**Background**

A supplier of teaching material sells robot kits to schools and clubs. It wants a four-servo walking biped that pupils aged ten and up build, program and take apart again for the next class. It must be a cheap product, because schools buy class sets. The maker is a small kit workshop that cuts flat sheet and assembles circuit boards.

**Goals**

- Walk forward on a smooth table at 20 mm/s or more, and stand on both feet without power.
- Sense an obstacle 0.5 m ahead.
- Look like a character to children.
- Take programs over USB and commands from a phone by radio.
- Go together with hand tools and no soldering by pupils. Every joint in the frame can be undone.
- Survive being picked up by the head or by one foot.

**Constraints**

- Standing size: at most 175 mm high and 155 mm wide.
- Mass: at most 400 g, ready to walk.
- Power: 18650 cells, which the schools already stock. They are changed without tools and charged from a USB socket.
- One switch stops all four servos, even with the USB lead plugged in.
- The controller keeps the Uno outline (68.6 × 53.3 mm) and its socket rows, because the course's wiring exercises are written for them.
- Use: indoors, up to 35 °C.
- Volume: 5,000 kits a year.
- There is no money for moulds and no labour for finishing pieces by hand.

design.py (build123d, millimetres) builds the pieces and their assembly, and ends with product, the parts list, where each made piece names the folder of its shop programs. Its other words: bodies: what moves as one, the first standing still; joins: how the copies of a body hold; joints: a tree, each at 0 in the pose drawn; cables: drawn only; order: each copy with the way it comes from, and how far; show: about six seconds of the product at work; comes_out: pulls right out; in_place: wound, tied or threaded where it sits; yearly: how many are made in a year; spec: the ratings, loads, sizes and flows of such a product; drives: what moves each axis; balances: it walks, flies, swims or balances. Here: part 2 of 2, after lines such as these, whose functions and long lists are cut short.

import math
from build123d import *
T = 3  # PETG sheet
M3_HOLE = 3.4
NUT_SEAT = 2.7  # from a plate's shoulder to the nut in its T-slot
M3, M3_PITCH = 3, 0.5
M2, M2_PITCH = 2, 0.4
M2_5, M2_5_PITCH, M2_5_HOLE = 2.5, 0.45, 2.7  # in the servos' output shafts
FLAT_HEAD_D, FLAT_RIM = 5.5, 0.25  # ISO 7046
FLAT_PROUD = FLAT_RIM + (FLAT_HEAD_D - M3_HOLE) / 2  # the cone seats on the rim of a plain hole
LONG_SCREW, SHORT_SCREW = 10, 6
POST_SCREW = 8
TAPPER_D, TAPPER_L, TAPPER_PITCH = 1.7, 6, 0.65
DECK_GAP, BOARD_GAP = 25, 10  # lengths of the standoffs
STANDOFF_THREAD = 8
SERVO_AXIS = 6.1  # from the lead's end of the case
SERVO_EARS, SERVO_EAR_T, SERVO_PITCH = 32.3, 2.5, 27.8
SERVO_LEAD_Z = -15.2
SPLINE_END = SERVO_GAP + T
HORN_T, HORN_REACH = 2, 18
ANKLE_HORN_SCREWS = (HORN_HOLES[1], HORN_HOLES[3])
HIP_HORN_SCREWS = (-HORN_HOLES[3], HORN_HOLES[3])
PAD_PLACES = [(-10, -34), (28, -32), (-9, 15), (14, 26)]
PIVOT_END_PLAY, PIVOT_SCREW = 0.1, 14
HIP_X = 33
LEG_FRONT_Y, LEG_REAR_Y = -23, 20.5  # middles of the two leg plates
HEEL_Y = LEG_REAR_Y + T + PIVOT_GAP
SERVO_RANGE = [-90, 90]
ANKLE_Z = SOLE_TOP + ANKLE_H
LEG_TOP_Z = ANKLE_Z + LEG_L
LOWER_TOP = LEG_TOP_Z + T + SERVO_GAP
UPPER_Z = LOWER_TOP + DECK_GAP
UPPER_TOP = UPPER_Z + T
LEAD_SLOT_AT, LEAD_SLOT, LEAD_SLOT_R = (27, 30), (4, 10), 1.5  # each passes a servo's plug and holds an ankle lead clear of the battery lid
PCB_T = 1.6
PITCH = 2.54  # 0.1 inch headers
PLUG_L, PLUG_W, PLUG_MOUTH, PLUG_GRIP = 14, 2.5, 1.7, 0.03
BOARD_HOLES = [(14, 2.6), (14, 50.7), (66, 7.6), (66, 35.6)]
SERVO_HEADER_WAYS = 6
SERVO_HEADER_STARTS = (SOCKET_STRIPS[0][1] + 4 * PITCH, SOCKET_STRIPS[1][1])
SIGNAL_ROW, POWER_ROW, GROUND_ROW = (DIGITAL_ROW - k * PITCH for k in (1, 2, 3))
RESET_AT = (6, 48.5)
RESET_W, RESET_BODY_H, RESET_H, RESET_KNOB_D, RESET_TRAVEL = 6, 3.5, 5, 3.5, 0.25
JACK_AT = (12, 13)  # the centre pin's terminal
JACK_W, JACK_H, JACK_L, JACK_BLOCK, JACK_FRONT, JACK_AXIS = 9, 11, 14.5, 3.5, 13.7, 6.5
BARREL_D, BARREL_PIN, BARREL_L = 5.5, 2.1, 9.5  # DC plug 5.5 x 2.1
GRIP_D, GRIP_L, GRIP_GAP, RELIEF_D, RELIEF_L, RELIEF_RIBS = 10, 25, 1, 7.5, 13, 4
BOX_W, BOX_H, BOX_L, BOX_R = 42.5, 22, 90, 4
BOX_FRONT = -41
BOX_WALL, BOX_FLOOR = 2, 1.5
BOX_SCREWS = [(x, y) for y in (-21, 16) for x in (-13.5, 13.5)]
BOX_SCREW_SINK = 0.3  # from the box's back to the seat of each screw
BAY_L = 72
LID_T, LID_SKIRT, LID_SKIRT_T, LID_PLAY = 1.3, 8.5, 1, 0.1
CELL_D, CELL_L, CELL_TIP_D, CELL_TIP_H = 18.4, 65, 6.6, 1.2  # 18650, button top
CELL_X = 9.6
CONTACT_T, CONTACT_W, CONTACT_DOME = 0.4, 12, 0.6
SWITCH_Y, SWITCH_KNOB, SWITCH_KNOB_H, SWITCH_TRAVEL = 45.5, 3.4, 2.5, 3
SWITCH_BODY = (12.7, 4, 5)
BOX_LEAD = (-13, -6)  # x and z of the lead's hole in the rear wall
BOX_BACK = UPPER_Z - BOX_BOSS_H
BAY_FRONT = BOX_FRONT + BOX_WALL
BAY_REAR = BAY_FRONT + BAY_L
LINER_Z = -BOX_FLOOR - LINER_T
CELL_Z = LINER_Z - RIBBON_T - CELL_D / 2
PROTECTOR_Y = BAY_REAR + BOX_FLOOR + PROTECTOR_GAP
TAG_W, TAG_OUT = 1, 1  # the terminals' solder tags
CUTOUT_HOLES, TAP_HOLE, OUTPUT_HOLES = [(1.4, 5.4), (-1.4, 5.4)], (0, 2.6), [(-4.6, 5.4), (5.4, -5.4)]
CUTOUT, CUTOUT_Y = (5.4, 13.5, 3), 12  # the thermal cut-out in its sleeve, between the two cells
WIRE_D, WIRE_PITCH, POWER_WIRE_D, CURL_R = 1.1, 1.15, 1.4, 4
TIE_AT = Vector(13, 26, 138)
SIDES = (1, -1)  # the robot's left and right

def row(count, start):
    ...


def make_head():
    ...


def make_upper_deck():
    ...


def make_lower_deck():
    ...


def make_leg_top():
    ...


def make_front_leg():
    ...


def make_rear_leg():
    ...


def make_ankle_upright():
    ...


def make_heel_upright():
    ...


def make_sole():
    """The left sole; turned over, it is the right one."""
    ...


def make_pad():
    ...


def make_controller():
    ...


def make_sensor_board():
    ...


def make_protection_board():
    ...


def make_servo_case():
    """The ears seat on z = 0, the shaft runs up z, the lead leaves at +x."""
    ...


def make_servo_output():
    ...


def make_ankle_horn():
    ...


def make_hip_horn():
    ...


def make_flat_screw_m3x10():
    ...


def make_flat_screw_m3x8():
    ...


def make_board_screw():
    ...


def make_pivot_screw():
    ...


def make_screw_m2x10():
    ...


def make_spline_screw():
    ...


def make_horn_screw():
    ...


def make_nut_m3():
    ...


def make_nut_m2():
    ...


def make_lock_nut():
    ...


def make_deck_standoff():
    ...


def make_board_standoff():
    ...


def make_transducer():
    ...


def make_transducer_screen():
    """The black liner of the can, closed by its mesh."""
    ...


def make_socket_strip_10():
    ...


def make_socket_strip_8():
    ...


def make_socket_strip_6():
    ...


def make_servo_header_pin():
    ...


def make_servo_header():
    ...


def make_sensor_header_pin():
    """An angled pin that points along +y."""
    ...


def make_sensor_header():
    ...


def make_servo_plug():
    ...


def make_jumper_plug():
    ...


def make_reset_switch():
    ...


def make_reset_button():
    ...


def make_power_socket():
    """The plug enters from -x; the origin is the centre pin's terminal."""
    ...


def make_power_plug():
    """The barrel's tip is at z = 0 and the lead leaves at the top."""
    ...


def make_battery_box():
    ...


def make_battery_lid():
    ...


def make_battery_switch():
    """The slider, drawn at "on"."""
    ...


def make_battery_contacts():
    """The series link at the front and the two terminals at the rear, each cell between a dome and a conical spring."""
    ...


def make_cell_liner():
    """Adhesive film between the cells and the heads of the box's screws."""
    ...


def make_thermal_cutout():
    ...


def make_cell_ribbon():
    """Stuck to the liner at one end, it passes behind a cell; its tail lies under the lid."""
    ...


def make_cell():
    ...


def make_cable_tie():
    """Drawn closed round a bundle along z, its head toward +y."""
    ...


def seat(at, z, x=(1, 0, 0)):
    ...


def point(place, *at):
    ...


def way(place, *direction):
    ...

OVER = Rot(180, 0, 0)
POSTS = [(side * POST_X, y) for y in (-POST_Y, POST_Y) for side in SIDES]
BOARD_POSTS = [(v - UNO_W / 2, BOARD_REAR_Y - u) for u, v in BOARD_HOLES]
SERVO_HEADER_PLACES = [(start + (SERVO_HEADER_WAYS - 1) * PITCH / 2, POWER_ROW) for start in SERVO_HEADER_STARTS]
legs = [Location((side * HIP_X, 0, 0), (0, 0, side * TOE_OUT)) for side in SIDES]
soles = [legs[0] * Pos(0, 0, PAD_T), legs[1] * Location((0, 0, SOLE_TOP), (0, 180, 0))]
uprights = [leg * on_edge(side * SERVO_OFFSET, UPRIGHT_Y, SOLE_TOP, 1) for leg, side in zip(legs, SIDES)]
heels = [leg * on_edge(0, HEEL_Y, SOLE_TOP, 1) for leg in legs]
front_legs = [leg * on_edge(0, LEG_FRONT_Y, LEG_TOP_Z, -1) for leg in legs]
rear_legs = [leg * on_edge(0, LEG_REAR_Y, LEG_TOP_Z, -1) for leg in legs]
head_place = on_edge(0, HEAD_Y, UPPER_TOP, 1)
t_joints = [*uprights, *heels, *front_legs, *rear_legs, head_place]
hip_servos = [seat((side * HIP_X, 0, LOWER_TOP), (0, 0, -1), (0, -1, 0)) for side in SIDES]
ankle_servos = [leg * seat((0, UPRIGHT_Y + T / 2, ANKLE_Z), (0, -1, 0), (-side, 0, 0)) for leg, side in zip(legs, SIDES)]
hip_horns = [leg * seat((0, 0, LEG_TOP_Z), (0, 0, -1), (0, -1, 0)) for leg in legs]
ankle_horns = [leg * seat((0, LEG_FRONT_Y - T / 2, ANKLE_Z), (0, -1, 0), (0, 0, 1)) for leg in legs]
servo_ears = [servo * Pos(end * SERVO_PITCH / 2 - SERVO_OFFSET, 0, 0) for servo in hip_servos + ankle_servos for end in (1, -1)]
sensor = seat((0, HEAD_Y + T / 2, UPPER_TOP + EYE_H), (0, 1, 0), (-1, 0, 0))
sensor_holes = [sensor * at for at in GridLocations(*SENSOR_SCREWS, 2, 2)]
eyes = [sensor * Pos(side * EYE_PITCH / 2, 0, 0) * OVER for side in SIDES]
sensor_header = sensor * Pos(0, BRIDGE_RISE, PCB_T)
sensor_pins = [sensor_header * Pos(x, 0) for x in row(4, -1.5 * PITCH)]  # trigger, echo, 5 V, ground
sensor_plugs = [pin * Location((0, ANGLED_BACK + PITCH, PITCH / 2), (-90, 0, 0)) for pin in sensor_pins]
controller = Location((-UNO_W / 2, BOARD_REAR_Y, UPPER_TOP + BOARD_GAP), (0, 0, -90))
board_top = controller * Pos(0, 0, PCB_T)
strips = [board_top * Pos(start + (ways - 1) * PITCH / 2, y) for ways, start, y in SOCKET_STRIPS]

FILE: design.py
header_pins = [board_top * Pos(x, y) for start in SERVO_HEADER_STARTS for x in row(SERVO_HEADER_WAYS, start) for y in (SIGNAL_ROW, POWER_ROW, GROUND_ROW)]
SERVO_COLUMNS, TRIGGER_COLUMN, ECHO_COLUMN = (2, 3, 4, 5), 9, 10  # IO5, IO16, IO17, IO18; IO13; IO14
JUMPER_PINS = (3 * TRIGGER_COLUMN, 3 * ECHO_COLUMN, 3 * TRIGGER_COLUMN + 1, 3 * ECHO_COLUMN + 2)  # trigger, echo, 5 V, ground
servo_plugs = [header_pins[3 * column + 1] * Pos(0, 0, PITCH) for column in SERVO_COLUMNS]
jumper_plugs = [header_pins[k] * Pos(0, 0, PITCH) for k in JUMPER_PINS]
power_plug = board_top * Pos(*JACK_AT) * Location((BARREL_L - JACK_FRONT, 0, JACK_AXIS), (0, -90, 0))
box_place = Pos(0, 0, BOX_BACK)
protector = box_place * seat((0, PROTECTOR_Y, CELL_Z), (0, 1, 0), (-1, 0, 0))
cutout_place = box_place * Pos(0, CUTOUT_Y, LINER_Z)
CELL_END = CONTACT_T + CONTACT_DOME + CELL_L
cells = [box_place * seat((CELL_X, BAY_FRONT + CELL_END, CELL_Z), (0, -1, 0)), box_place * seat((-CELL_X, BAY_REAR - CELL_END, CELL_Z), (0, 1, 0))]
BOX_SCREW_Z = BOX_BACK - BOX_SCREW_SINK + (FLAT_HEAD_D / 2 + LID_PLAY - M3_HOLE / 2)

if __name__ == "__main__":
    pad, sole, ankle_upright, heel_upright = make_pad(), make_sole(), make_ankle_upright(), make_heel_upright()
    front_leg, rear_leg, leg_top = make_front_leg(), make_rear_leg(), make_leg_top()
    servo_case, servo_output, hip_horn, ankle_horn = make_servo_case(), make_servo_output(), make_hip_horn(), make_ankle_horn()
    long_screw, post_screw, board_screw, pivot_screw = make_flat_screw_m3x10(), make_flat_screw_m3x8(), make_board_screw(), make_pivot_screw()
    screw_m2, spline_screw, horn_screw = make_screw_m2x10(), make_spline_screw(), make_horn_screw()
    nut_m3, nut_m2, lock_nut = make_nut_m3(), make_nut_m2(), make_lock_nut()
    deck_standoff, board_standoff, cell = make_deck_standoff(), make_board_standoff(), make_cell()
    transducer, screen, strip_8 = make_transducer(), make_transducer_screen(), make_socket_strip_8()
    servo_header, servo_plug, jumper_plug = make_servo_header(), make_servo_plug(), make_jumper_plug()
    servo_header_pin, sensor_header_pin = make_servo_header_pin(), make_sensor_header_pin()
    assembly = Compound(children=[
        Pos(0, 0, LOWER_TOP - T) * make_lower_deck(),  # Lower deck-1
        Pos(0, 0, UPPER_Z) * make_upper_deck(),  # Upper deck-1
        head_place * make_head(),  # Head-1
        *[leg * Pos(0, 0, LEG_TOP_Z) * leg_top for leg in legs],  # Leg top
        *[place * front_leg for place in front_legs],  # Front leg
        *[place * rear_leg for place in rear_legs],  # Rear leg
        *[place * ankle_upright for place in uprights],  # Ankle upright
        *[place * heel_upright for place in heels],  # Heel upright
        *[place * sole for place in soles],  # Sole
        *[leg * Pos(side * x, y) * pad for leg, side in zip(legs, SIDES) for x, y in PAD_PLACES],  # Pad
        *[place * servo_case for place in hip_servos + ankle_servos],  # Servo case
        *[place * Pos(0, 0, -SPLINE_END) * servo_output for place in hip_horns + ankle_horns],  # Servo output
        *[place * hip_horn for place in hip_horns],  # Hip horn
        *[place * ankle_horn for place in ankle_horns],  # Ankle horn
        *[place * Pos(0, 0, HORN_T) * spline_screw for place in hip_horns + ankle_horns],  # Spline screw
        *[place * Pos(r, 0, -T) * OVER * horn_screw for place in hip_horns for r in HIP_HORN_SCREWS],  # Horn screw
        *[place * Pos(r, 0, -T) * OVER * horn_screw for place in ankle_horns for r in ANKLE_HORN_SCREWS],  # Horn screw
        *[place * Pos(0, 0, T) * screw_m2 for place in servo_ears],  # Screw M2x10
        *[place * Pos(0, 0, -T) * OVER * screw_m2 for place in sensor_holes],  # Screw M2x10
        *[place * Pos(0, 0, -SERVO_EAR_T) * OVER * Rot(0, 0, 90) * nut_m2 for place in servo_ears],  # Nut M2
        *[place * Pos(0, 0, PCB_T) * nut_m2 for place in sensor_holes],  # Nut M2
        *[place * seat((0, -T, T / 2), (0, -1, 0)) * long_screw for place in t_joints],  # Flat screw M3x10
        *[Pos(x, y, LOWER_TOP - T) * OVER * long_screw for x, y in POSTS],  # Flat screw M3x10
        *[Pos(x, y, UPPER_TOP) * long_screw for x, y in POSTS],  # Flat screw M3x10
        *[Pos(x, y, BOX_SCREW_Z) * OVER * long_screw for x, y in BOX_SCREWS],  # Flat screw M3x10
        *[place * seat((0, NUT_SEAT, T / 2), (0, 1, 0), (0, 0, 1)) * nut_m3 for place in t_joints],  # Nut M3
        *[Pos(x, y, UPPER_TOP) * nut_m3 for x, y in BOX_SCREWS],  # Nut M3
        *[leg * seat((0, HEEL_Y + T / 2, ANKLE_Z), (0, 1, 0)) * pivot_screw for leg in legs],  # Pivot screw
        *[leg * seat((0, LEG_REAR_Y - T / 2 - PIVOT_END_PLAY, ANKLE_Z), (0, -1, 0)) * lock_nut for leg in legs],  # Lock nut
        *[Pos(x, y, LOWER_TOP) * Rot(0, 0, 90) * deck_standoff for x, y in POSTS],  # Deck standoff
        *[Pos(x, y, UPPER_TOP) * board_standoff for x, y in BOARD_POSTS],  # Board standoff
        *[Pos(x, y, UPPER_Z) * OVER * post_screw for x, y in BOARD_POSTS],  # Flat screw M3x8
        *[board_top * Pos(x, y) * board_screw for x, y in BOARD_HOLES],  # Board screw
        controller * make_controller(),  # Controller-1
        strips[0] * make_socket_strip_10(),  # Socket strip 10-1
        *[place * strip_8 for place in strips[1:3]],  # Socket strip 8
        strips[3] * make_socket_strip_6(),  # Socket strip 6-1
        *[board_top * Pos(x, y) * servo_header for x, y in SERVO_HEADER_PLACES],  # Servo header
        *[place * servo_header_pin for place in header_pins],  # Servo header pin
        board_top * Pos(*RESET_AT) * make_reset_switch(),  # Reset switch-1
        board_top * Pos(*RESET_AT) * make_reset_button(),  # Reset button-1
        board_top * Pos(*JACK_AT) * make_power_socket(),  # Power socket-1
        power_plug * make_power_plug(),  # Power plug-1
        *[place * servo_plug for place in servo_plugs],  # Servo plug
        *[place * jumper_plug for place in sensor_plugs + jumper_plugs],  # Jumper plug
        sensor * make_sensor_board(),  # Sensor board-1
        *[place * transducer for place in eyes],  # Transducer
        *[place * screen for place in eyes],  # Transducer screen
        sensor_header * make_sensor_header(),  # Sensor header-1
        *[place * sensor_header_pin for place in sensor_pins],  # Sensor header pin
        box_place * make_battery_box(),  # Battery box-1
        box_place * make_battery_lid(),  # Battery lid-1
        box_place * make_battery_switch(),  # Battery switch-1
        box_place * make_battery_contacts(),  # Battery contacts-1
        box_place * Pos(0, BAY_FRONT + BAY_L / 2, LINER_Z) * make_cell_liner(),  # Cell liner-1
        protector * make_protection_board(),  # Protection board-1
        cutout_place * make_thermal_cutout(),  # Thermal cutout-1
        box_place * make_cell_ribbon(),  # Cell ribbon-1
        *[place * cell for place in cells],  # Cell
        seat(TIE_AT, (0, -1, 0)) * make_cable_tie(),  # Cable tie-1
    ])


# ================================================================ wiring
def wire(finish, route, across=0, up=0, d=WIRE_D):
    """One wire of a lead. A route's stations are (body, point, heading, the lead's flat side)."""
    through = []
    for body, at, heading, flat in route:
        heading = Vector(heading).normalized()
        normal = heading.cross(Vector(flat)).normalized()
        through.append([body, Vector(at) + normal.cross(heading) * across + normal * up, heading])
    return {"d": d, "finish": finish, "through": through}


def ending(cable, plug_place, across=0):
    cable["through"].append(["body", point(plug_place, 0, across, PLUG_L - 1), way(plug_place, 0, 0, -1)])
    return cable


X, Y, Z = (1, 0, 0), (0, 1, 0), (0, 0, 1)


def servo_lead(k, body, servo, flat, route):
    """Brown, red and orange from a servo, through layer k of the tie, down into plug k."""
    socket = servo_plugs[k].position
    start = (body, point(servo, SERVO_AXIS - WIRE_D, 0, SERVO_LEAD_Z), way(servo, 1, 0, 0), flat)
    tie = ("body", TIE_AT + (1.3, 0, (k - 1.5) * 1.3), (0, -1, 0), X)
    drop = ("body", socket + (-0.5, 1.5, PLUG_L + 7), (0.15, -0.35, -1), X)
    return [ending(wire(colour, [start, *route, tie, drop], n * WIRE_PITCH), servo_plugs[k], n * PITCH)
            for n, colour in ((-1, "#4a2c20 plastic"), (0, "#d0201a plastic"), (1, "#f08a1c plastic"))]


def hip_curl(x):
    """The lead's turn from the front of a hip servo back over its top."""
    centre = Vector(x, -SERVO_AXIS - WIRE_D / 2, LOWER_TOP - SERVO_LEAD_Z + CURL_R)
    return [("body", centre + Vector(0, 0, -CURL_R).rotate(Axis.X, -angle), Vector(0, -1, 0).rotate(Axis.X, -angle), X) for angle in range(0, 181, 45)]


left_hip_route = [*hip_curl(HIP_X), ("body", (33, 13, 84.5), (-0.1, 1, -0.25), X), ("body", (27, 28, 79), (-0.3, 1, -0.4), X), ("body", (24.5, 46, 75), (-0.1, 1, 0), X),
                  ("body", (22, 56, 87), (0, 0.3, 1), X), ("body", (25, 69, 112), (-0.1, 0, 1), X), ("body", (20, 48, 128), (-0.3, -1, 0.5), X)]
right_hip_route = [*hip_curl(-HIP_X), ("body", (-31, 13, 85), (0.2, 1, -0.1), X), ("body", (-25.5, 44, 80.5), (0.15, 1, -0.2), (1, 0, 0.6)), ("body", (-8, 62, 78), X, Z),
                   ("body", (13, 57, 84), (0.7, -0.7, 1), (0, 1, 1)), ("body", (24, 44, 106), (0.15, -0.1, 1), (1, 0.6, 0)), ("body", (21, 40, 130), (-0.3, -0.4, 1), X)]


def through_deck(side, start):
    """An ankle lead rises at x = start, turns along the lower deck's underside, and goes up through its slot beside the battery box."""
    x, y = side * LEAD_SLOT_AT[0], LEAD_SLOT_AT[1]
    under, out = LOWER_TOP - T - 1.5 * WIRE_D, (side, 0, 0)
    return [("body", (start, y, under - CURL_R), Z, Y), ("body", (start + side * CURL_R, y, under), out, Y),
            ("body", (x - side * CURL_R, y, under), out, Y), ("body", (x, y, under + CURL_R), Z, Y)]


# The ankle leads are 300 long and hang free from the servo to the deck; their points are tied to the body
left_ankle_route = [("left foot", (22, 1.5, 24.3), (-1, 0.05, 0.1), Z), ("body", (3, 17, 29), (-0.3, 1, 0.5), (1, 0, 0.6)), ("body", (0, 28.5, 45), (0, 0.3, 1), (1, 0.4, 0)), *through_deck(1, 0),
                    ("body", (28, 37, 69), (0.1, 1, 0.45), (0, -0.45, 1)), ("body", (27.5, 50, 84), (-0.1, 0.4, 1), (1, -0.8, 0.3)), ("body", (24, 57, 108), (-0.25, 0, 1), X), ("body", (15, 44, 129), (-0.2, -1, 0.7), X)]
right_ankle_route = [("right foot", (-22, 1.5, 23.3), (1, 0.05, -0.3), (0, 0, -1)), ("body", (-11, 13, 8), (0, 1, 0), X), ("body", (-13, 25, 26), (0.1, 0.3, 1), X),
                     ("body", (-9.5, 29.5, 44), (0.2, 0.1, 1), (1, 0.4, 0)), *through_deck(-1, -8),
                     ("body", (-27, 38, 69), (0, 1, 0.45), (0, -0.45, 1)), ("body", (-22, 55, 82), (0.7, 0.5, 0.8), (1, -1, 0)), ("body", (2, 58, 103), (0.7, 0.1, 1), X),
                     ("body", (13, 63, 126), (0.1, -0.1, 1), X), ("body", (14.5, 42, 143), (0, -1, 0), X)]
sensor_route = [("body", (2, -25, 141), (0.2, 1, 0.25), X), ("body", TIE_AT + (-2, 0, 1.3), Y, X), ("body", (9, 50, 135), (-0.15, 1, -0.6), X), ("body", (6, 55, 121), (-0.1, -0.5, -1), X),
                ("body", (5, 47, 117), (0, -1, 0.1), X), ("body", (6, 40, 124), (0.1, -0.5, 1), X), ("body", TIE_AT + (-2, 0, -1.3), (0, -1, 0.1), X), ("body", (13, -5, 138), (0.25, -1, -0.3), X)]
power_route = [("body", point(box_place, BOX_LEAD[0], BOX_FRONT + BOX_L - BOX_FLOOR, BOX_LEAD[1]), Y, X), ("body", (-11, 57, 89), (0.3, 0, 1), X), ("body", (-4.5, 59, 110), (0.05, 0.2, 1), X),
               ("body", (-6, 78, 136), (-0.15, 1, 0), X), ("body", (-13, 96, 121), (-0.2, 0, -1), X), ("body", point(power_plug, 0, 0, BARREL_L + GRIP_GAP + GRIP_L + RELIEF_L), (0, -1, 0), X)]


def in_box(at, heading):
    return ["body", point(box_place, *at), heading]


def on_protector(hole, height):
    return ["body", point(protector, *hole, height), Y]


def switch_terminal(side, heading):
    return in_box((side * SWITCH_BODY[0] / 2, SWITCH_Y, -2 * BOX_FLOOR - SWITCH_BODY[2] / 2), heading)

def box_wiring():
    """The tap from the series link, the cut-out's two leads, the link to the switch, and the twin lead from the switch and the board to the plug."""
    def short(finish, *through, d=POWER_WIRE_D):
        return {"d": d, "finish": finish, "through": list(through)}

    tap_z = LINER_Z - CUTOUT[2] - WIRE_D
    plus, minus = (wire("black plastic", power_route, side * POWER_WIRE_D / 2, d=POWER_WIRE_D) for side in SIDES)
    return [short("white plastic", in_box((0, BAY_FRONT + CONTACT_T, tap_z), Y), in_box((0, CUTOUT_Y + CUTOUT[1] / 2, tap_z), Y), on_protector(TAP_HOLE, 0), d=WIRE_D),
            *[short("white plastic", ["body", point(cutout_place, -hole[0], CUTOUT[1] / 2, -CUTOUT[2] / 2), Y], on_protector(hole, 0)) for hole in CUTOUT_HOLES],
            short("#d0201a plastic", on_protector(OUTPUT_HOLES[0], PCB_T), in_box((11, 41, -5.5), (1, 0.6, 0)), switch_terminal(1, (-1, -0.2, 0))),
            {**plus, "through": [switch_terminal(-1, (-1, 0, 0)), *plus["through"]]},
            {**minus, "through": [on_protector(OUTPUT_HOLES[1], PCB_T), in_box((-10, 42, -12), (-1, 0.1, 1)), *minus["through"]]}]


def sensor_wire(k, colour, across, up):
    cable = wire(colour, sensor_route, across * WIRE_PITCH / 2, up * WIRE_PITCH / 2)
    cable["through"].insert(0, ["body", point(sensor_plugs[k], 0, 0, PLUG_L - 1), Z])
    return ending(cable, jumper_plugs[k])


# ================================================================ product
def copies(piece, *numbers):
    return [f"{piece}-{n}" for n in numbers]


def put(names, direction=Z, travel=20):
    return {"put": names, "from": direction, "travel": travel}


def thread(male, d, pitch, start, end):
    return {"male": male, "d": d, "pitch": pitch, "from": [0, 0, start], "to": [0, 0, end]}


def petg(folder):
    return {"folder": folder, "material": "PETG", "finish": "#0b0b0c plastic"}


def bought(name, material, finish, grams, **more):
    return {"bought": name, "material": material, "finish": finish, "grams": grams, **more}


def foot_copies(n):
    return [*copies("Sole", n), *copies("Pad", *range(4 * n - 3, 4 * n + 1)), *copies("Ankle upright", n), *copies("Heel upright", n), *copies("Servo case", n + 2),
            *copies("Screw M2x10", 2 * n + 3, 2 * n + 4), *copies("Nut M2", 2 * n + 3, 2 * n + 4), *copies("Flat screw M3x10", n, n + 2), *copies("Nut M3", n, n + 2),
            *copies("Pivot screw", n), *copies("Lock nut", n)]


def leg_copies(n):
    return [*copies("Leg top", n), *copies("Front leg", n), *copies("Rear leg", n), *copies("Hip horn", n), *copies("Ankle horn", n), *copies("Servo output", n, n + 2),
            *copies("Spline screw", n, n + 2), *copies("Horn screw", 2 * n - 1, 2 * n, 2 * n + 3, 2 * n + 4), *copies("Flat screw M3x10", n + 4, n + 6), *copies("Nut M3", n + 4, n + 6)]


BELOW_Z, FRONT = (0, 0, -1), (0, -1, 0)


def limb_groups(n, name):
    """Builds one leg and its foot aside."""
    ahead, behind = way(legs[n - 1], 0, -1, 0), way(legs[n - 1], 0, 1, 0)
    return [
        {"group": f"{name} shin", "steps": [
            {"put": copies("Front leg", n)}, put(copies("Ankle horn", n), ahead), put(copies("Horn screw", 2 * n + 3, 2 * n + 4), behind), put(copies("Nut M3", n + 4), ahead)]},
        {"group": f"{name} leg", "steps": [
            {"put": copies("Leg top", n)}, put(copies("Hip horn", n), BELOW_Z), put(copies("Horn screw", 2 * n - 1, 2 * n)),
            put([f"@{name} shin"], BELOW_Z), put(copies("Flat screw M3x10", n + 4)),
            put(copies("Rear leg", n), BELOW_Z), put(copies("Nut M3", n + 6), behind), put(copies("Flat screw M3x10", n + 6))]},
        {"group": f"{name} foot", "steps": [
            {"put": copies("Ankle upright", n)}, put([*copies("Servo case", n + 2), *copies("Servo output", n + 2)], behind, 30),
            put(copies("Screw M2x10", 2 * n + 3, 2 * n + 4), ahead), put(copies("Nut M2", 2 * n + 3, 2 * n + 4), behind, 25),
            put(copies("Nut M3", n), ahead), put(copies("Sole", n), BELOW_Z), put(copies("Flat screw M3x10", n), BELOW_Z),
            put(copies("Heel upright", n)), put(copies("Nut M3", n + 2), behind), put(copies("Flat screw M3x10", n + 2), BELOW_Z),
            put(copies("Pad", *range(4 * n - 3, 4 * n + 1)), BELOW_Z)]}]


def hang_limb(n, name):
    """Hangs the leg on its hip, toes forward, and the foot in the leg, sole level, while both servos hold their middle."""
    ahead, behind = way(legs[n - 1], 0, -1, 0), way(legs[n - 1], 0, 1, 0)
    return [
        put([f"@{name} leg"], BELOW_Z), put(copies("Spline screw", n), BELOW_Z, 50),
        {"put": [f"@{name} foot"], "path": [behind * 5, (0, 0, -40)]}, put(copies("Spline screw", n + 2), ahead),
        put(copies("Pivot screw", n), behind), {"put": copies("Lock nut", n), "path": [ahead * 7, way(legs[n - 1], SIDES[n - 1] * 30, 0, 0)]}]


def pose(hips, roll, edge, seconds, **words):
    """Both hips turn one way and both ankles roll one way; edge tips each sole on to its outer pads."""
    return {"move": {"left hip": round(hips), "right hip": round(hips), "left ankle": round(roll + edge), "right ankle": round(roll - edge)}, "seconds": seconds, **words}


def walk(steps):
    """A shuffle of about 20 mm a step, with hips and ankles on sines a quarter period apart. The ankles rock the weight
    toward one foot while the hips slide the lightened one forward; both feet stay on the floor."""
    phases = [k * math.pi / STEP_POINTS for k in range(1, steps * STEP_POINTS + 1)]
    return [pose(0, ROLL, EDGE, STEP_TIME / 2),
            *[pose(STRIDE * math.sin(phase), ROLL * math.cos(phase), EDGE, STEP_TIME / STEP_POINTS, steady=True) for phase in phases],
            pose(0, 0, 0, STEP_TIME / 2)]


def twist():
    """A dance on the spot, with both soles flat."""
    return [pose(TWIST, 0, 0, TWIST_TIME / 4), pose(-TWIST, 0, 0, TWIST_TIME / 2), pose(0, 0, 0, TWIST_TIME / 4)]


STRIDE, ROLL, EDGE, TWIST = 30, 15, 4, 45  # degrees
STEP_TIME, STEP_POINTS, TWIST_TIME = 0.7, 4, 2.2  # seconds a step, set points in it, seconds
SERVO = "hobby servo MG90S, micro 13 g, metal gears, shaft tapped M2.5, 4.8 to 6 V, 0.18 N m, lead 300 long"
BATTERY_BOX = "battery holder with lid and switch 2 x 18650, 90 x 42.5 x 22, 7.4 V, contacts and switch for 5 A"
TRANSDUCER = "ultrasonic transducer 16 mm, 40 kHz"
SERVO_HEADER = "pin header 3x6, 2.54 mm pitch, straight, 3 A"
SENSOR_HEADER = "right-angle pin strip, 4 ways, 2.54 mm pitch"
RESET_SWITCH = "tactile push button 6 x 6, 5 high, with four round legs, 12 V 50 mA"
BLUE = "#4cc3f0 plastic"
LIMBS = ((1, "left"), (2, "right"))
SERVO_PINS, SENSOR_PINS = copies("Servo header pin", *range(1, len(header_pins) + 1)), copies("Sensor header pin", 1, 2, 3, 4)

product = {
    "name": "Four-servo biped robot",
    "yearly": 5000,
    "pieces": {
        "Head": petg("head"),
        "Upper deck": petg("upper_deck"),
        "Lower deck": petg("lower_deck"),
        "Leg top": petg("leg_top"),
        "Front leg": petg("front_leg"),
        "Rear leg": petg("rear_leg"),
        "Ankle upright": petg("ankle_upright"),
        "Heel upright": petg("heel_upright"),
        "Sole": petg("sole"),
        "Pad": {"folder": "pad", "material": "rubber", "finish": "black rubber"},
        "Cell liner": {"folder": "cell_liner", "material": "PET", "finish": "black plastic"},
        "Controller": {"folder": "controller", "material": "FR4", "finish": "black plastic"},
        "Sensor board": {"folder": "sensor_board", "material": "FR4", "finish": "black plastic"},
        "Protection board": {"folder": "protection_board", "material": "FR4", "finish": "black plastic"},
        "Servo case": bought(SERVO, "PC", "#201d1c plastic", 12.7),
        "Servo output": bought(SERVO, "aluminium", "aluminium", 0.7, threads=[thread(False, M2_5, M2_5_PITCH, SPLINE_END, SPLINE_END - SHORT_SCREW)]),
        "Hip horn": bought("cross horn for a 21-tooth 4.8 mm spline, two long and two short arms", "PA6", "#18181a plastic", 0.6),
        "Ankle horn": bought("horn for a 21-tooth 4.8 mm spline, one arm", "PA6", "#18181a plastic", 0.35),
        "Spline screw": bought("pan head screw JIS B 1111 M2.5 x 6, cross recess", "steel", "nickel", 0.35, threads=[thread(True, M2_5, M2_5_PITCH, 0, -SHORT_SCREW)]),
        "Horn screw": bought("washer-head tapping screw 1.7 x 6, cross recess", "steel", "nickel", 0.15, threads=[thread(True, TAPPER_D, -TAPPER_PITCH, 0, -TAPPER_L)]),
        "Screw M2x10": bought("pan head screw JIS B 1111 M2 x 10, cross recess", "steel", "nickel", 0.28, threads=[thread(True, M2, M2_PITCH, 0, -LONG_SCREW)]),
        "Nut M2": {"bought": "ISO4032 M2", "finish": "nickel"},
        "Flat screw M3x10": bought("flat head screw ISO 7046 M3 x 10, cross recess", "steel", "nickel", 0.6, threads=[thread(True, M3, M3_PITCH, -FLAT_RIM, FLAT_PROUD - LONG_SCREW)]),
        "Flat screw M3x8": bought("flat head screw ISO 7046 M3 x 8, cross recess", "steel", "nickel", 0.5, threads=[thread(True, M3, M3_PITCH, -FLAT_RIM, FLAT_PROUD - POST_SCREW)]),
        "Board screw": {"bought": "ISO7045 M3x6", "finish": "nickel"},
        "Pivot screw": {"bought": "ISO7045 M3x14", "finish": "nickel"},
        "Nut M3": {"bought": "ISO4032 M3", "finish": "nickel"},
        "Lock nut": {"bought": "ISO10511 M3", "finish": "nickel"},
        "Deck standoff": bought("hexagon standoff M3 x 25, female-female, 4.7 across flats, brass", "brass", "brass", 3.2,
                                threads=[thread(False, M3, M3_PITCH, 0, STANDOFF_THREAD), thread(False, M3, M3_PITCH, DECK_GAP, DECK_GAP - STANDOFF_THREAD)]),
        "Board standoff": bought("hexagon standoff M3 x 10, female-female, 4.7 across flats, brass", "brass", "brass", 1.1, threads=[thread(False, M3, M3_PITCH, 0, BOARD_GAP)]),
        "Socket strip 10": bought("pin header, female 1x10, 2.54 mm pitch, blue", "PBT", BLUE, 0.6),
        "Socket strip 8": bought("pin header, female 1x8, 2.54 mm pitch, blue", "PBT", BLUE, 0.5),
        "Socket strip 6": bought("pin header, female 1x6, 2.54 mm pitch, blue", "PBT", BLUE, 0.4),
        "Servo header": bought(SERVO_HEADER, "PBT", "black plastic", 0.4),
        "Servo header pin": bought(SERVO_HEADER, "brass", "gold", 0.04),
        "Sensor header": bought(SENSOR_HEADER, "PBT", "black plastic", 0.08),
        "Sensor header pin": bought(SENSOR_HEADER, "brass", "tin", 0.05),
        "Reset switch": bought(RESET_SWITCH, "PA6", "black plastic", 0.25),
        "Reset button": bought(RESET_SWITCH, "POM", "dark grey plastic", 0.03),
        "Power socket": bought("DC barrel socket 5.5 x 2.1, for boards, 24 V 5 A", "PBT", "black plastic", 1.6),
        "Power plug": bought("DC barrel plug 5.5 x 2.1, moulded on its 22 AWG lead, 5 A", "PVC", "black plastic", 4),
        "Servo plug": bought("crimp connector 1x3, female, 2.54 mm pitch, 3 A", "PBT", "black plastic", 0.4),
        "Jumper plug": bought("crimp connector 1x1, female, 2.54 mm pitch, 3 A", "PBT", "black plastic", 0.13),
        "Transducer": bought(TRANSDUCER, "aluminium", "aluminium", 1.8),
        "Transducer screen": bought(TRANSDUCER, "PBT", "#1b1b18 plastic", 0.3),
        "Battery box": bought(BATTERY_BOX, "ABS", "#1d1e21 plastic", 16),
        "Battery lid": bought(BATTERY_BOX, "ABS", "#1d1e21 plastic", 6),
        "Battery switch": bought(BATTERY_BOX, "POM", "black plastic", 0.1),
        "Battery contacts": bought(BATTERY_BOX, "spring steel", "nickel", 2.5, flexible=True),
        "Thermal cutout": bought("thermal cut-out for battery packs, bimetal, opens at 45 C, self-resetting, 12 V 4 A", "PBT", "white plastic", 0.6),
        "Cell ribbon": bought("pull ribbon 10 x 0.1, woven polyester", "fabric", "red fabric", 0.06, flexible=True),
        "Cell": {"bought": "CELL 18650", "finish": "#2f62b5 plastic", "grams": 45},
        "Cable tie": bought("cable tie 2.5 x 100, nylon, 80 N", "PA66", "white plastic", 0.2, flexible=True),
    },
    "bodies": {  # the pivot screws and their lock nuts are free to turn in both plates; they are listed with the feet
        "body": ["Lower deck-1"],
        **{f"{name} leg": leg_copies(n) for n, name in LIMBS},
        **{f"{name} foot": foot_copies(n) for n, name in LIMBS},
        "lid": ["Battery lid-1"],
        "switch": ["Battery switch-1"],
        "reset": ["Reset button-1"],
    },
    "joins": [
        *[[f"Pad-{k + 1}", f"Sole-{k // len(PAD_PLACES) + 1}", "glue"] for k in range(2 * len(PAD_PLACES))],
        *[[part, "Controller-1", "solder"] for part in ("Socket strip 10-1", "Socket strip 8-1", "Socket strip 8-2", "Socket strip 6-1",
                                                        *SERVO_PINS, "Reset switch-1", "Power socket-1")],
        *[[part, "Sensor board-1", "solder"] for part in ("Transducer-1", "Transducer-2", *SENSOR_PINS)],
        *[[f"Servo plug-{n}", SERVO_PINS[3 * column + k], "press"] for n, column in enumerate(SERVO_COLUMNS, 1) for k in range(3)],
        *[[f"Jumper plug-{n}", pin, "press"] for n, pin in enumerate([*SENSOR_PINS, *(SERVO_PINS[k] for k in JUMPER_PINS)], 1)],
        ["Power plug-1", "Power socket-1", "press"],
        *[["Battery contacts-1", cell, "clamp"] for cell in copies("Cell", 1, 2)],  # squeezed end to end between a spring and a dome, and shut in by the lid
        ["Cell liner-1", "Battery box-1", "glue"],
        ["Protection board-1", "Battery contacts-1", "solder"],
        *[[part, "Cell liner-1", "glue"] for part in ("Thermal cutout-1", "Cell ribbon-1")],
    ],
    "joints": [
        # Each servo runs through its 180 degrees alone; the program keeps the feet apart when both legs move.
        *[{"name": f"{name} hip", "type": "hinge", "on": "body", "moves": f"{name} leg", "at": hip_horns[n - 1].position, "axis": Z, "range": SERVO_RANGE} for n, name in LIMBS],
        *[{"name": f"{name} ankle", "type": "hinge", "on": f"{name} leg", "moves": f"{name} foot", "at": ankle_horns[n - 1].position,
           "axis": way(legs[n - 1], 0, 1, 0), "range": SERVO_RANGE} for n, name in LIMBS],
        # The lid's catch, the switch's detent and the button's spring lie inside bought units and are not drawn
        {"name": "battery lid", "type": "slide", "on": "body", "moves": "lid", "at": [0, BAY_FRONT, BOX_BACK - BOX_H], "axis": Y, "range": [0, BOX_L], "comes_out": True},
        {"name": "power switch", "type": "slide", "on": "body", "moves": "switch", "at": [0, SWITCH_Y, BOX_BACK], "axis": X, "range": [0, SWITCH_TRAVEL]},
        {"name": "reset", "type": "slide", "on": "body", "moves": "reset", "at": point(board_top, *RESET_AT, RESET_H), "axis": BELOW_Z, "range": [0, RESET_TRAVEL]},
    ],
    # Peak is the servo's stall torque at 4.8 V; its maker gives no continuous figure, so rated is a third of that. Walking asks 0.03 N m rms and 0.1 at most.
    "drives": [{"joint": f"{name} {joint}", "by": [f"Servo case-{n + k}", f"Servo output-{n + k}"], "rated": 0.06, "peak": 0.18, "speed": 600, "brake": False}
               for joint, k in (("hip", 0), ("ankle", 2)) for n, name in LIMBS],
    "balances": True,  # it walks, open loop: it has no balance sensor, and stands on its soles without power
    # Battery rail: two 18650 cells in series, 7.4 V (8.4 full); with all four servos stalled 2.7 A, and 3.6 A from flat cells. It runs through the protection board, the thermal cut-out (4 A), the box's slide switch, its twin lead and the barrel plug (5 A each).
    # The protection board, in the box, has a tap between the cells. It disconnects them when either passes 4.25 V or falls under 2.9 V, and on a short or about 5 A, and it bleeds the fuller cell from 4.2 V; a 5 A fuse backs it. The cut-out between the cells opens at 45 C.
    # Servo rail: 5 V, 5 A step-down converter on the controller, fed by the cells alone, for 3.2 A of servos and 0.5 A of logic. The box's switch is the stop: it cuts all four drives, with or without USB.
    # Logic rail: 3.3 V, 1 A low-dropout regulator for the ESP32, fed through one diode from the servo rail and through another, behind a 0.75 A fuse, from USB. USB cannot feed the servos.
    # USB port: a TVS array at the socket clamps both data lines and VBUS, ahead of the serial bridge.
    # Charging: with the box switched on and the controller's slide switch at "charge", USB feeds the 8.4 V, 0.29 A charger. Whenever the charger has power the converter is held off, so the servos are dead and the cells carry no load.
    # Servos, each with its own driver and potentiometer, 0.8 A at stall, on a three-wire lead: left hip IO5, left ankle IO16, right ankle IO17, right hip IO18.
    # Range finder, 5 V 15 mA, on four jumper wires: trigger IO13 (white), echo IO14 (blue, divided to 3.3 V), 5 V (red), ground (black).
    "cables": [
        *servo_lead(0, "body", hip_servos[0], X, left_hip_route),
        *servo_lead(1, "left foot", ankle_servos[0], Z, left_ankle_route),
        *servo_lead(2, "right foot", ankle_servos[1], BELOW_Z, right_ankle_route),
        *servo_lead(3, "body", hip_servos[1], X, right_hip_route),
        sensor_wire(0, "white plastic", 1, 1), sensor_wire(1, "#3a62c8 plastic", 1, -1), sensor_wire(2, "#d0201a plastic", -1, 1), sensor_wire(3, "black plastic", -1, -1),
        *box_wiring(),
    ],
    "order": [
        {"put": ["Lower deck-1"]},
        *[put([f"Servo case-{n}", f"Servo output-{n}"], Z, 30) for n in (1, 2)],
        put(copies("Screw M2x10", 1, 2, 3, 4), BELOW_Z), put(copies("Nut M2", 1, 2, 3, 4), Z, 25),
        put(copies("Deck standoff", 1, 2, 3, 4)), put(copies("Flat screw M3x10", 10, 11, 12, 13), BELOW_Z),
        *limb_groups(1, "left"),
        *limb_groups(2, "right"),
        {"group": "head", "steps": [
            {"put": ["Sensor board-1"]}, put(["Sensor header-1", *SENSOR_PINS], Y),
            *[put([f"Transducer-{n}", f"Transducer screen-{n}"], FRONT) for n in (1, 2)],
            put(["Head-1"], FRONT), put(copies("Screw M2x10", 9, 10, 11, 12), FRONT), put(copies("Nut M2", 9, 10, 11, 12), Y), put(["Nut M3-9"], FRONT)]},
        {"group": "controller", "steps": [
            {"put": ["Controller-1"]}, put(["Servo header-1", *SERVO_PINS[:3 * SERVO_HEADER_WAYS]]), put(["Servo header-2", *SERVO_PINS[3 * SERVO_HEADER_WAYS:]]),
            put(["Socket strip 10-1", "Socket strip 8-1", "Socket strip 8-2", "Socket strip 6-1"]), put(["Reset switch-1", "Reset button-1"]), put(["Power socket-1"])]},
        {"group": "battery box", "steps": [
            {"put": ["Battery box-1", "Battery contacts-1", "Battery switch-1"]}, {"put": ["Protection board-1"], "path": [(0, PCB_T + 2 * TAG_OUT, 0), (0, 0, -BOX_H)]}]},
        {"group": "upper body", "steps": [
            {"put": ["Upper deck-1"]}, put(copies("Board standoff", 1, 2, 3, 4)), put(copies("Flat screw M3x8", 1, 2, 3, 4), BELOW_Z),
            put(["@battery box"], BELOW_Z, 30), put(copies("Flat screw M3x10", 18, 19, 20, 21), BELOW_Z, 35), put(copies("Nut M3", 10, 11, 12, 13)),
            put(["Cell liner-1"], BELOW_Z, 30), put(["Thermal cutout-1", "Cell ribbon-1"], BELOW_Z, 30),
            # The workshop delivers the upper deck built up to here; pupils add the head and the controller.
            put(["@head"]), put(["Flat screw M3x10-9"], BELOW_Z),
            put(["@controller"], Z, 70), put(copies("Board screw", 1, 2, 3, 4))]},
        put(["@upper body"], Z, 30), put(copies("Flat screw M3x10", 14, 15, 16, 17)),
        # The feet lie beside the body; their plugs go up through the lower deck's slots.
        *[put([name]) for name in copies("Servo plug", 1, 2, 3, 4) + copies("Jumper plug", *range(1, 9))],
        put(["Power plug-1"], Y),
        *[put([name], BELOW_Z, 30) for name in copies("Cell", 1, 2)],
        put(["Battery lid-1"], Y, BOX_L),
        # The robot is switched on, and its set-up program drives all four servos to their middle before any horn goes on a spline.
        # A horn then sits within half a tooth, 8.6 degrees, and the program's trim for that joint takes up the rest.
        *hang_limb(1, "left"),
        *hang_limb(2, "right"),
        {"put": ["Cable tie-1"], "in_place": "tied"},
    ],
    "show": [*walk(5), *twist()],
    "spec": {"grams": 367, "size": [139, None, 158], "volts": 7.4},
}
